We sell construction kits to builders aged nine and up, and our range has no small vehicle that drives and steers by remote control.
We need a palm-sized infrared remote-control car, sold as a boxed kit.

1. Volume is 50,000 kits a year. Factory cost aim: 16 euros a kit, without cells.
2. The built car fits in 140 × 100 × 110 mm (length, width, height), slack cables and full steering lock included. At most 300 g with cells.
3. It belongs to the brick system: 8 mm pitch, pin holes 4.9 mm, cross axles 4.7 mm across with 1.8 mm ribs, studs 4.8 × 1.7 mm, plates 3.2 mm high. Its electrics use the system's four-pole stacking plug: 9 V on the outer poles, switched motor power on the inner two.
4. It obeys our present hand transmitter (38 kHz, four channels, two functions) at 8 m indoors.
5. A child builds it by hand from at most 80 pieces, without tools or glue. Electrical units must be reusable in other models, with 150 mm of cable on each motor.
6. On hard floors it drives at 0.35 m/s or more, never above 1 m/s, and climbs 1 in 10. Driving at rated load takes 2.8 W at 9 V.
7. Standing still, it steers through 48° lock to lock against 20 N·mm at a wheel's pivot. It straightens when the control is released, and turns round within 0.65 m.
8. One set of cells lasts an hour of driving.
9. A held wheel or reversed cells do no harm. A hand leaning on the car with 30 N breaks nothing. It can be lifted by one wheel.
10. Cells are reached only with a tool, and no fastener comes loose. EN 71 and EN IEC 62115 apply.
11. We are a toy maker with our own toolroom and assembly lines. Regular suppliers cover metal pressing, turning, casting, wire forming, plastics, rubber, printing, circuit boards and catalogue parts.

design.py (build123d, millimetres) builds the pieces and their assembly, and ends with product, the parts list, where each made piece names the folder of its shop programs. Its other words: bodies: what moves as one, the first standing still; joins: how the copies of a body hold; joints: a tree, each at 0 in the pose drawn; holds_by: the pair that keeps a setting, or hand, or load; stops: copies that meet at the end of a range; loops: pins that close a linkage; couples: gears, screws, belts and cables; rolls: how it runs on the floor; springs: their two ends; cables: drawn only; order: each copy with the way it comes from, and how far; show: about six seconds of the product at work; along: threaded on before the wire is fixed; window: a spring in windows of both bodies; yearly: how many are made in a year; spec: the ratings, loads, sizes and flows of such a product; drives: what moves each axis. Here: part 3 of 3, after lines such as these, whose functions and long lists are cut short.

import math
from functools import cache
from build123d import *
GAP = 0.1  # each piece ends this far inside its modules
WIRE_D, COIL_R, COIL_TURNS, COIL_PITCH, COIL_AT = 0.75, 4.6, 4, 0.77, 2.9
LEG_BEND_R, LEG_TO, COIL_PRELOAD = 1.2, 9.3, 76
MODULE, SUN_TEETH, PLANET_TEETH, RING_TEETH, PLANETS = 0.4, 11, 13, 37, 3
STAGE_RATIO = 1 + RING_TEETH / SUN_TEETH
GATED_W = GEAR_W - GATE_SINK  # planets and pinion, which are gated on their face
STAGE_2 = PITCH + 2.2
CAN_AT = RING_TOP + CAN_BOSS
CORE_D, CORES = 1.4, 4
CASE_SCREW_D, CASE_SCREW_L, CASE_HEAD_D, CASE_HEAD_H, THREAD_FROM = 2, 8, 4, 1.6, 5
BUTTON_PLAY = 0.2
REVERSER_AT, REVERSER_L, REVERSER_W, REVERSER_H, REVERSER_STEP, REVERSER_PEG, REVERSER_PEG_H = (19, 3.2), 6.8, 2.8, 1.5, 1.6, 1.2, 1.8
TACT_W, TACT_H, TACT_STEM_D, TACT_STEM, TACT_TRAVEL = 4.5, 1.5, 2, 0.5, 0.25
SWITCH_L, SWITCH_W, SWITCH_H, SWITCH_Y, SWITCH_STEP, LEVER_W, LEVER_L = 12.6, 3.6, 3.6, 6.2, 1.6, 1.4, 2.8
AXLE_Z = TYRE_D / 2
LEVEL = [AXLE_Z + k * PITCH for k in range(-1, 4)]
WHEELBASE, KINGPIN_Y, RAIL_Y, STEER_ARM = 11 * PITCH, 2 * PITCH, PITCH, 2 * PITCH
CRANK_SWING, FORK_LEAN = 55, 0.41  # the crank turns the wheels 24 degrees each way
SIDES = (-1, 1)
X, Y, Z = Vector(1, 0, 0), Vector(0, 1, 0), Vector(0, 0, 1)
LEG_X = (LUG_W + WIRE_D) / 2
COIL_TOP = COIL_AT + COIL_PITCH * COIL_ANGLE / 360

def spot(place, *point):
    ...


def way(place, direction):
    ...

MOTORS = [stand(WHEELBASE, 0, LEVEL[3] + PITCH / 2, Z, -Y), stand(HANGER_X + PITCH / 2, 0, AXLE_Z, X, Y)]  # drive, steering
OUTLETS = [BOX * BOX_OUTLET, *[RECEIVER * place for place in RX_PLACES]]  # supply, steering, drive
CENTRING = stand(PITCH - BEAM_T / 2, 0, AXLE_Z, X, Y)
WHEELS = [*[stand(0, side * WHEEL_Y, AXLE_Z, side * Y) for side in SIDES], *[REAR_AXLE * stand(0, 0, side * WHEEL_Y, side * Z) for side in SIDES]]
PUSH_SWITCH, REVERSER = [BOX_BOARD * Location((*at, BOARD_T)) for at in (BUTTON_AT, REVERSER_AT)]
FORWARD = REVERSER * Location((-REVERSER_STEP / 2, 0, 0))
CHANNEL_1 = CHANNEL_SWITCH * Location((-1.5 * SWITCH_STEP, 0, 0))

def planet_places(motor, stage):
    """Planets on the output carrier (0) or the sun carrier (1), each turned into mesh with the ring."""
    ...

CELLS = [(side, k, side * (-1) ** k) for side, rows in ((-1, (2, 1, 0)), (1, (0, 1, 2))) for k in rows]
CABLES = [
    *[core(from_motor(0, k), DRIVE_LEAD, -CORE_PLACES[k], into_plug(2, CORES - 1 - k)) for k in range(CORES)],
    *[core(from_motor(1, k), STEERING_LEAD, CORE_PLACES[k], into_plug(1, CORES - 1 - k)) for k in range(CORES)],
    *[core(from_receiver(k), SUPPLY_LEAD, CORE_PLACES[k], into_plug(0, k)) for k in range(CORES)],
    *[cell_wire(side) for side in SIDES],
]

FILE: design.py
def copies(name, *numbers):
    return [f"{name}-{n}" for n in numbers]


def made(name, material, finish, **more):
    return {name: {"folder": name.lower().replace(" ", "_").replace("-", "_"), "material": material, "finish": finish, **more}}


def put(names, direction=None, travel=12):
    step = {"put": [names] if isinstance(names, str) else names}
    return step if direction is None else {**step, "from": list(direction), "travel": travel}


def hinge(name, on, moves, at, axis, **more):
    return {"name": name, "type": "hinge", "on": on, "moves": moves, "at": list(at), "axis": list(axis), **more}


def joined(how, one, *others):
    return [[one, other, how] for other in others]


BLACK, LIGHT_GREY, DARK_GREY = "#1d1d1f plastic", "#b2b4b8 plastic", "#696b6e plastic"
YELLOW, BLUE, ORANGE, NATURAL = "#e8c413 plastic", "#1c5fc0 plastic", "#f08018 plastic", "white plastic"
ACETAL = "acetal (POM)"
CAN_MOTOR = "brushed DC motor, size 130 can with a short knurled shaft, 9 V 7700 rpm, 0.85 A stalled"
TACT_SWITCH = "tactile switch 4.5 x 4.5 SMD, 12 V 50 mA"
SLIDE_SWITCH = "slide switch SP4T with detents, right angle SMD, 12 V 0.1 A"
REVERSING_SWITCH = "slide switch SPDT with detents, top actuated SMD, 12 V 0.1 A"
TRAINS = ("drive", "steering")
OUTPUTS = ("drive output", "steering crank")
SPRUNG = ("Cell terminal-1", "Cell link-2", "Cell link-1", "Cross link-1", "Cell link-3", "Cell link-4")  # the contact at each cell's minus pole


def planet_numbers(motor, stage):
    first = (2 * motor + stage) * PLANETS + 1
    return range(first, first + PLANETS)


def poles(outlet_number):
    return range(CORES * outlet_number + 1, CORES * outlet_number + CORES + 1)


def gear_train(motor):
    """Bodies, joints and couples of one gearmotor's two stages."""
    name, n, place = TRAINS[motor], motor + 1, MOTORS[motor]
    members = (OUTPUTS[motor], f"{name} sun carrier", f"{name} armature")
    suns, axis = (f"Sun carrier-{n}", f"Pinion-{n}"), way(place, Z)
    bodies = {members[1]: [suns[0]], members[2]: [f"Armature-{n}", suns[1]]}
    joints = [hinge(members[1], "frame", members[1], spot(place, 0, 0, STAGE_2), axis), hinge(members[2], "frame", members[2], spot(place, 0, 0, CAN_AT), axis)]
    couples = []
    for stage in range(2):
        numbers = planet_numbers(motor, stage)
        for k, at in zip(numbers, planet_places(motor, stage)):
            bodies[f"planet {k}"] = [f"Planet-{k}"]
            joints.append(hinge(f"planet {k}", members[stage], f"planet {k}", spot(at, 0, 0, GATED_W / 2), axis))
            couples.append({"follows": f"planet {k}", "drive": members[stage], "ratio": -RING_TEETH / PLANET_TEETH, "between": [f"Planet-{k}", f"Ring gear-{n}"], "planet": True})
        couples.append({"follows": members[stage + 1], "drive": members[stage], "ratio": STAGE_RATIO, "between": [suns[stage], f"Planet-{numbers[0]}"], "planet": True})
    return bodies, joints, couples


def gearmotor_steps(motor):
    n, rear = motor + 1, way(MOTORS[motor], Z)
    return [
        {"group": f"can {n}", "steps": [put([f"Can motor-{n}", f"Armature-{n}"]), put(f"Pinion-{n}", way(MOTORS[motor], -Z), 8), put(f"Thermistor-{n}", way(MOTORS[motor], Y), 5)]},
        {"group": f"gearmotor {n}", "steps": [
            put(f"Motor base-{n}"), put(f"Ring gear-{n}", rear, 42), put(f"Output carrier-{n}", rear, 50), put(copies("Planet", *planet_numbers(motor, 0)), rear, 40),
            put(f"Sun carrier-{n}", rear, 40), put(copies("Planet", *planet_numbers(motor, 1)), rear, 40), put(f"Motor plate-{n}", rear, 32),
            put(f"@can {n}", rear, 36), put(f"Lead clamp-{n}", way(MOTORS[motor], Y), 8), put(f"Motor shell-{n}", rear, 40)]}]


def plug_steps(k):
    return {"group": f"plug {k + 1}", "steps": [
        put(f"Plug shell-{k + 1}"), put(copies("Plug contact", *poles(k)), way(OUTLETS[k], -Z), 10), put(f"Plug insert-{k + 1}", way(OUTLETS[k], -Z), 10)]}


def contact_steps(k):
    """A spring is soldered to its contact before that goes on the plastic."""
    return {"group": f"contact {k + 1}", "steps": [put(SPRUNG[k]), put(f"Cell spring-{k + 1}", CELLS[k][2] * Y, 5)]}


STEERING_TORQUE = 85
GEAR_BODIES, GEAR_JOINTS, GEAR_COUPLES = zip(gear_train(0), gear_train(1))

product = {
    "name": "Infrared remote-control brick car",
    "yearly": 50000,
    "pieces": {
        **made("Beam 11", "ABS", BLACK), **made("Beam 5", "ABS", BLACK), **made("Bent beam", "ABS", BLACK), **made("L-beam", "ABS", BLACK),
        **made("Thin beam", "ABS", BLACK), **made("Crank", "ABS", DARK_GREY), **made("Axle connector", "ABS", BLACK), **made("Half bush", "ABS", LIGHT_GREY),
        **made("Hole plate", "ABS", BLACK), **made("Corner plate", "ABS", BLACK), **made("Roller", "ABS", LIGHT_GREY),
        **made("Four-pin block", "PA6", LIGHT_GREY), **made("Knob wheel", ACETAL, YELLOW),
        **made("Pin", ACETAL, BLACK), **made("Long pin", ACETAL, BLUE), **made("Eye pin", ACETAL, LIGHT_GREY),
        **made("Axle pin", ACETAL, BLUE), **made("Spindle", ACETAL, LIGHT_GREY),
        **made("Axle 2", ACETAL, "#c0281e plastic"), **made("Axle 3", ACETAL, LIGHT_GREY), **made("Axle 5", ACETAL, LIGHT_GREY), **made("Axle 7", ACETAL, LIGHT_GREY),
        **made("Rim", "ABS", YELLOW), **made("Tyre", "TPE", "black rubber"),
        **made("Centring case", "ABS", YELLOW), **made("Centring cover", "ABS", YELLOW), **made("Centring rotor", ACETAL, DARK_GREY),
        **made("Centring spring", "spring steel", "blackened steel", flexible=True),
        **made("Motor base", "ABS", DARK_GREY), **made("Motor shell", "ABS", LIGHT_GREY), **made("Ring gear", "PA6", NATURAL),
        **made("Motor plate", "PA6", NATURAL), **made("Lead clamp", "ABS", LIGHT_GREY),
        **made("Output carrier", "PA6", ORANGE), **made("Sun carrier", "PA6", NATURAL), **made("Pinion", "PA6", NATURAL), **made("Planet", ACETAL, NATURAL),
        **made("Plug shell", "ABS", DARK_GREY), **made("Plug insert", "PA6", DARK_GREY),
        **made("Plug contact", "phosphor bronze", "silver", flexible=True), **made("Outlet contact", "brass C260", "silver"),
        **made("Box case", "ABS", DARK_GREY), **made("Box lid", "ABS", LIGHT_GREY), **made("Cell holder", "ABS", LIGHT_GREY),
        **made("Button", "ABS", "#2f9e44 plastic"), **made("Direction slider", "ABS", ORANGE), **made("Box board", "FR4", "green"),
        **made("Cell link", "brass C260", "nickel", flexible=True), **made("Cross link", "brass C260", "nickel", flexible=True),
        **made("Cell terminal", "brass C260", "nickel", flexible=True),
        **made("Cell spring", "spring steel", "nickel"),
        **made("Receiver base", "ABS", DARK_GREY), **made("Receiver cover", "ABS", LIGHT_GREY), **made("Window", "PC", "#17120f plastic"),
        **made("Slider", "ABS", ORANGE), **made("Receiver board", "FR4", "green"),
        "Can motor": {"bought": CAN_MOTOR, "material": "steel", "finish": "zinc steel", "grams": 17.3},
        "Armature": {"bought": CAN_MOTOR, "material": "steel", "finish": "steel", "grams": 0.7},
        "Thermistor": {"bought": "PTC thermistor disc 5 mm, 30 V 0.4 A hold", "finish": "yellow plastic", "grams": 0.2},
        "Push switch": {"bought": TACT_SWITCH, "finish": "steel", "grams": 0.1},
        "Push stem": {"bought": TACT_SWITCH, "finish": "black plastic", "grams": 0.02},
        "Channel switch": {"bought": SLIDE_SWITCH, "finish": "steel", "grams": 0.4},
        "Channel lever": {"bought": SLIDE_SWITCH, "finish": "black plastic", "grams": 0.05},
        "Direction switch": {"bought": REVERSING_SWITCH, "finish": "steel", "grams": 0.1},
        "Direction lever": {"bought": REVERSING_SWITCH, "finish": "black plastic", "grams": 0.02},
        "Detector socket": {"bought": "pin socket 1 x 3, pitch 2.54, 8.5 high", "finish": "black plastic", "grams": 0.25},
        "Detector": {"bought": "infrared receiver module TSOP34838, 38 kHz 5 V", "finish": "black plastic", "grams": 0.4},
        "Cell": {"bought": "CELL AAA", "grams": 11.5},
        "Screw": {"bought": "TAPPING 2.2x6.5"},
        "Case screw": {"bought": "captive pan head screw M2 x 8, cross recess, grooved for DIN 6799 1.5", "material": "steel", "finish": "zinc steel", "grams": 0.25,
                       "threads": [{"male": True, "d": CASE_SCREW_D, "pitch": 0.4, "from": [0, 0, -THREAD_FROM], "to": [0, 0, -CASE_SCREW_L]}]},
        "Retainer": {"bought": "DIN6799 1.5"},
        "Threaded insert": {"bought": "INSERT M2x3"},
    },
    "bodies": {
        "frame": ["Beam 11-1"],
        "steering crank": ["Axle 5-1", "Crank-1", "Pin-10", "Centring rotor-1", "Output carrier-2"],
        "roller": ["Roller-1"],
        "left knuckle": ["Four-pin block-1"],
        "right knuckle": ["Four-pin block-2"],
        "tie rod": ["Beam 5-3", "Long pin-1", "Long pin-2"],
        "left front wheel": ["Spindle-1", "Rim-1", "Tyre-1"],
        "right front wheel": ["Spindle-2", "Rim-2", "Tyre-2"],
        "rear axle": ["Axle 7-1", "Knob wheel-2", "Half bush-1", *copies("Rim", 3, 4), *copies("Tyre", 3, 4)],
        "drive output": ["Axle 3-1", "Knob wheel-1", "Output carrier-1"],
        **GEAR_BODIES[0], **GEAR_BODIES[1],
        "button": ["Push stem-1", "Button-1"],
        "slider": ["Channel lever-1", "Slider-1"],
        "direction slider": ["Direction lever-1", "Direction slider-1"],
    },
    # The snap pins of the knuckles, spindles and roller are their pivots too, and so join two bodies
    "joins": [
        *joined("snap", "Beam 5-3", "Four-pin block-1", "Four-pin block-2"),
        *joined("snap", "Eye pin-1", "Beam 5-1", "Beam 5-2"),
        *[join for n in (1, 2) for join in (
            *joined("snap", f"Pin-{n + 2}", "Beam 5-5", "Motor base-1"),
            *joined("snap", f"Pin-{n + 5}", "Beam 5-5", f"L-beam-{n}"),
            *joined("snap", f"Pin-{n + 7}", f"Hole plate-{n}", f"L-beam-{n}"),
            *joined("snap", f"Long pin-{n}", "Beam 5-3"),
            *joined("snap", f"Long pin-{n + 2}", f"L-beam-{n}", f"Bent beam-{n}"), *joined("press", f"Long pin-{n + 2}", f"Beam 11-{n}"),
            *joined("snap", f"Long pin-{n + 4}", f"Bent beam-{n}", f"L-beam-{n}"), *joined("press", f"Long pin-{n + 4}", "Beam 5-4"),
            *joined("snap", f"Four-pin block-{n}", "Beam 5-1", "Beam 5-2", f"Spindle-{n}"),
            *joined("snap", f"Four-pin block-{n + 2}", f"Bent beam-{n}"),
            *joined("press", f"Spindle-{n}", f"Rim-{n}"), *joined("press", f"Hole plate-{n}", "Box case-1"),
            *joined("snap", f"Motor shell-{n}", f"Motor base-{n}"), *joined("press", f"Pinion-{n}", f"Armature-{n}"),
            *joined("solder", f"Thermistor-{n}", f"Can motor-{n}"))],
        *joined("snap", "Pin-5", "Beam 5-4", "Motor base-1"),
        *joined("snap", "Pin-10", "Crank-1", "Roller-1"),
        *joined("snap", "Pin-1", "Beam 5-2", "Beam 11-1"), *joined("snap", "Long pin-7", "Beam 5-2", "Thin beam-1"), *joined("press", "Long pin-7", "Beam 11-2"),
        *joined("snap", "Pin-2", "L-beam-3", "Motor base-2"), *joined("snap", "Pin-11", "L-beam-3", "Motor base-2"),
        *joined("snap", "Axle pin-1", "Beam 11-2"), *joined("press", "Axle pin-1", "Axle connector-2"),
        *joined("press", "Axle 2-1", "L-beam-3", "Axle connector-1"), *joined("press", "Axle 2-2", "Thin beam-1", "Axle connector-1"),
        *joined("press", "Axle 3-2", "Axle connector-2", "Centring case-1", "Centring cover-1"),
        *joined("press", "Axle 3-1", "Output carrier-1", "Knob wheel-1"),
        *joined("press", "Axle 5-1", "Output carrier-2", "Centring rotor-1", "Crank-1"),
        *joined("press", "Axle 7-1", "Knob wheel-2", "Half bush-1", "Rim-3", "Rim-4"),
        *[[f"Tyre-{n}", f"Rim-{n}", "snap"] for n in range(1, 5)],  # stretched over the lips, and 3% tight on the keyed seat
        *joined("weld", "Centring cover-1", "Centring case-1"),  # ultrasonic, drawn with its ridge melted away
        *joined("press", "Corner plate-1", "Box lid-1", "Corner plate-2"),
        *joined("press", "Receiver base-1", "Corner plate-2", "Plug shell-1"),
        *joined("press", "Box lid-1", "Plug shell-1"), *joined("press", "Receiver cover-1", "Plug shell-2", "Plug shell-3"),
        *[[f"Plug insert-{n}", f"Plug shell-{n}", "snap"] for n in (1, 2, 3)],
        *joined("solder", "Box board-1", "Push switch-1", "Direction switch-1", *copies("Outlet contact", *poles(0))),
        *joined("solder", "Receiver board-1", "Detector socket-1", "Channel switch-1", *copies("Outlet contact", *poles(1), *poles(2))),
        *joined("snap", "Cell holder-1", *SPRUNG, "Cell terminal-2"),
        *[[f"Cell spring-{n}", contact, "solder"] for n, contact in enumerate(SPRUNG, 1)],
        *joined("press", "Cell holder-1", *copies("Threaded insert", 1, 2)),  # knurled and sunk in hot
        *joined("snap", "Window-1", "Receiver cover-1"), *joined("press", "Slider-1", "Channel lever-1"),
        *joined("press", "Direction slider-1", "Direction lever-1"), *joined("press", "Detector-1", "Detector socket-1"),
    ],
    "joints": [
        hinge("steering crank", "frame", "steering crank", (0, 0, AXLE_Z), X, range=[-CRANK_SWING, CRANK_SWING]),
        # The roller turns and floats on its pin as the fork pushes it, and keeps no setting
        {"name": "roller", "type": "turn-slide", "on": "steering crank", "moves": "roller", "at": [-STEER_ARM, 0, LEVEL[2]], "axis": list(X),
         "range": [0, 2 * GAP], "holds_by": "load"},
        hinge("left kingpin", "frame", "left knuckle", (0, -KINGPIN_Y, AXLE_Z), Z),
        hinge("right kingpin", "frame", "right knuckle", (0, KINGPIN_Y, AXLE_Z), Z),
        hinge("tie rod pin", "left knuckle", "tie rod", (-STEER_ARM, -KINGPIN_Y, LEVEL[0]), Z),
        hinge("left front wheel", "left knuckle", "left front wheel", (0, -KINGPIN_Y, AXLE_Z), Y),
        hinge("right front wheel", "right knuckle", "right front wheel", (0, KINGPIN_Y, AXLE_Z), Y),
        hinge("rear axle", "frame", "rear axle", (WHEELBASE, 0, AXLE_Z), Y),
        hinge("drive output", "frame", "drive output", (WHEELBASE, 0, LEVEL[3]), Z),
        *GEAR_JOINTS[0], *GEAR_JOINTS[1],
        # The switch's own dome returns the button, whose free play the stem doesn't follow
        {"name": "button", "type": "slide", "on": "frame", "moves": "button", "at": spot(PUSH_SWITCH, 0, 0, TACT_H), "axis": list(X),
         "range": [-BUTTON_PLAY, TACT_TRAVEL], "holds_by": "hand"},
        {"name": "channel", "type": "slide", "on": "frame", "moves": "slider", "at": spot(CHANNEL_1, 0, 0, 0), "axis": list(Y),
         "range": [0, 3 * SWITCH_STEP], "holds_by": ["Channel lever-1", "Channel switch-1"]},
        {"name": "direction", "type": "slide", "on": "frame", "moves": "direction slider", "at": spot(FORWARD, 0, 0, 0), "axis": list(Y),
         "range": [0, REVERSER_STEP], "holds_by": ["Direction lever-1", "Direction switch-1"]},
    ],
    "stops": [
        *[{"joint": "steering crank", "at": side * CRANK_SWING, "between": ["Centring rotor-1", "Centring case-1"]} for side in SIDES],
        {"joint": "roller.slide", "at": 0, "between": ["Roller-1", "Pin-10"]},
        {"joint": "roller.slide", "at": 2 * GAP, "between": ["Roller-1", "Crank-1"]},
        {"joint": "button", "at": -BUTTON_PLAY, "between": ["Button-1", "Box lid-1"]},
        {"joint": "button", "at": TACT_TRAVEL, "between": ["Push stem-1", "Push switch-1"]},
        *[{"joint": "channel", "at": at, "between": ["Channel lever-1", "Channel switch-1"]} for at in (0, 3 * SWITCH_STEP)],
        *[{"joint": "direction", "at": at, "between": ["Direction lever-1", "Direction switch-1"]} for at in (0, REVERSER_STEP)],
    ],
    "loops": [
        {"between": ["tie rod", "right knuckle"], "at": [-STEER_ARM, KINGPIN_Y, LEVEL[0]], "axis": list(Z)},
        {"type": "slot", "between": ["tie rod", "roller"], "at": [-STEER_ARM, 0, LEVEL[2]], "axis": list(X), "along": [FORK_LEAN, 0, 1]},
    ],
    "couples": [
        # The motor drives the axle, 1 to 1 over a turn, with a slight ripple at each lobe
        {"follows": "drive output", "drive": "rear axle", "ratio": -1, "between": ["Knob wheel-1", "Knob wheel-2"]},
        *GEAR_COUPLES[0], *GEAR_COUPLES[1],
    ],
    "drives": [
        {"joint": "rear axle", "by": ["Can motor-1", "Armature-1"], "rated": 0.036, "peak": 0.11, "speed": 1650},
        # The same motor, behind a current limit: 0.68 A for the 0.3 s of a stroke, then 0.34 A (1.2 W) to hold the crank on its stop; on release 0.18 A the other way for 0.5 s
        {"joint": "steering crank", "by": ["Can motor-2", "Armature-2"], "rated": 0.036, "peak": STEERING_TORQUE / 1000, "speed": 1650},
    ],
    "rolls": {"along": list(-X), "driven_by": "rear axle",
              "wheels": [["left front wheel", "Tyre-1"], ["right front wheel", "Tyre-2"], ["rear axle", "Tyre-3"], ["rear axle", "Tyre-4"]]},
    "springs": [{"copy": "Centring spring-1", "window": True, "from": ["frame", spot(CENTRING, LEG_X, LEG_TO, COIL_AT)], "to": ["steering crank", spot(CENTRING, -LEG_X, LEG_TO, COIL_TOP)]}],
    # 9 V rail, 1.5 A at most: six AAA cells, two wires to the box board (resettable fuse that holds 1.1 A, MOSFET switch), its outlet, the supply lead's outer cores
    # Box board: a 3.3 V regulator feeds the button's latch, and the switched 9 V its lamp; the button cuts the whole car; a second MOSFET behind the fuse blocks reversed cells
    # The box's small bridge (1.8 A) feeds the outlet's middle poles either way round, as the direction switch stands; this car leaves them idle
    # Receiver board: a 5 V regulator (10 mA) feeds the infrared detector, the controller with its channel switch, and the lamp
    # Drive motor, 0.85 A stalled: bridge B (1 A), far outlet, drive lead's middle cores, thermistor
    # Steering motor, 0.85 A stalled: bridge A (1 A) with a 0.22 ohm shunt, whose limit the controller halves after each stroke and sets to 0.18 A for the push back on release (left out once the channel slider has been moved away and back with the power on), near outlet, steering lead's middle cores, thermistor
    # Each lead is one four-core ribbon, listed core by core
    "cables": CABLES,
    # A motor's lead is passed through its shell's window, soldered and laid on the clamp before the shell goes on; the receiver's is soldered and laid in the base's notch;
    # each plug comes last, with the ribbon laid in its open shell, where the insert drives it into the forks. The leads have no steps of their own
    "order": [
        *gearmotor_steps(0), *gearmotor_steps(1), *[plug_steps(k) for k in range(3)],
        *[{"group": f"wheel {n}", "steps": [put(f"Rim-{n}"), put(f"Tyre-{n}", way(place, Z), 16)]} for n, place in enumerate(WHEELS, 1)],
        {"group": "centring unit", "steps": [put("Centring case-1"), put("Centring rotor-1", X), put("Centring spring-1", X), put("Centring cover-1", X)]},

        {"group": "box board", "steps": [put("Box board-1"), put(copies("Outlet contact", *poles(0)), -X), put(["Push switch-1", "Push stem-1"], -X),
                                         put(["Direction switch-1", "Direction lever-1"], -X), put("Direction slider-1", -X)]},
        {"group": "case", "steps": [put("Box case-1"), put(copies("Case screw", 1, 2), X), put(copies("Retainer", 1, 2), -Y, 5)]},
        *[contact_steps(k) for k in range(len(SPRUNG))],
        {"group": "holder", "steps": [
            put("Cell holder-1"), put(copies("Threaded insert", 1, 2), X), put("@contact 4", X),
            *[put(f"@contact {n}", Z) for n in (1, 2, 3)], *[put(f"@contact {n}", -Z) for n in (5, 6)], put("Cell terminal-2", -Z)]},
        {"group": "battery box", "steps": [
            put("Box lid-1"), put("Button-1", X), put("@box board", X), put("@holder", X), put(copies("Screw", 1, 2), X, 35),
            *[put(f"Cell-{n}", -side * Z, 14) for n, (side, _, _) in enumerate(CELLS, 1)], put("@case", X, 38)]},
        {"group": "receiver board", "steps": [
            put("Receiver board-1"), put(["Channel switch-1", "Channel lever-1"], -X), put(copies("Outlet contact", *poles(1), *poles(2)), -X),
            put("Detector socket-1", -X), put("Slider-1", -Z)]},
        {"group": "receiver", "steps": [put("Receiver base-1"), put("@receiver board", -X), put("Receiver cover-1", -X, 34), put(copies("Screw", 3, 4), X),
                                        put("Detector-1", -X, 30), put("Window-1", -X)]},
        {"group": "electrics", "steps": [
            put("@battery box"), put(copies("Hole plate", 1, 2), X), put("Corner plate-1", -X), put("Corner plate-2", -X), put("@plug 1", -X), put("@receiver", -X)]},
        {"group": "tie rod", "steps": [put("Beam 5-3"), put(copies("Long pin", 1, 2), Z)]},
        {"group": "front axle", "steps": [
            put("Beam 5-1"), put(["Eye pin-1", *copies("Four-pin block", 1, 2)], Z), put("Beam 5-2", Z), put("@tie rod", -Z, 26), put(["Pin-1", "Long pin-7"], Z)]},
        {"group": "rear axle", "steps": [
            put("Axle 7-1"), put("Knob wheel-2", Y, 26), put("Half bush-1", -Y, 22), put("Four-pin block-3", -Y, 18), put("Four-pin block-4", Y, 18),
            put(copies("Bent beam", 1, 2), Z), put(copies("Long pin", 5, 6), Z)]},
        {"group": "drive unit", "steps": [
            put("@gearmotor 1"), put([*copies("Pin", 3, 4, 5), "Axle 3-1"], -Z), put(copies("Beam 5", 4, 5), -Z, 18), put("Knob wheel-1", -Z)]},
        put("@gearmotor 2"), put(["Axle 5-1", "Axle 3-2", *copies("Pin", 2, 11)], -X), put("L-beam-3", -X, 34), put("Axle connector-2", -X, 18),
        put("@centring unit", -X, 26), put("Axle 2-1", -X), put("Axle connector-1", -X), put("Axle pin-1", Z), put("@front axle", -X, 20),
        put("Crank-1", -X, 18), put("Pin-10", -X, 18), put("Roller-1", -X), put(copies("Beam 11", 1, 2), Z, 18), put("Thin beam-1", Z), put("Axle 2-2", Z, 14),
        put(copies("Long pin", 3, 4), Z, 18), put("@rear axle", -Z, 44), put("@drive unit", Z, 26), put(copies("Pin", 6, 7), Z),
        put(copies("L-beam", 1, 2), Z, 50), put(copies("Pin", 8, 9), Z), put("@electrics", Z, 50), put("@plug 2", -X, 34), put("@plug 3", -X, 34),
        put("Spindle-1", -Y), put("Spindle-2", Y), *[put(f"@wheel {n}", way(place, Z)) for n, place in enumerate(WHEELS, 1)],
    ],
    "show": [
        {"move": {"button": TACT_TRAVEL}, "seconds": 0.3},
        {"move": {"button": 0}, "seconds": 0.3},
        {"move": {"rear axle": -540}, "seconds": 1.5},
        {"move": {"steering crank": CRANK_SWING}, "seconds": 0.7},
        {"move": {"steering crank": -CRANK_SWING}, "seconds": 1.1},
        {"move": {"steering crank": 0}, "seconds": 0.6},
        {"move": {"rear axle": 0}, "seconds": 1.5},
    ],
    # The mass includes the leads, and the power is the drive motor's at its rated load
    "spec": {"grams": 261, "volts": 9, "watts": 2.8, "size": [123, 68, 83],
             "work": [{"drive": "steering crank", "by": "motor", "out": "left kingpin", "travel": 48, "newtons": 20, "rated": STEERING_TORQUE}]},
}
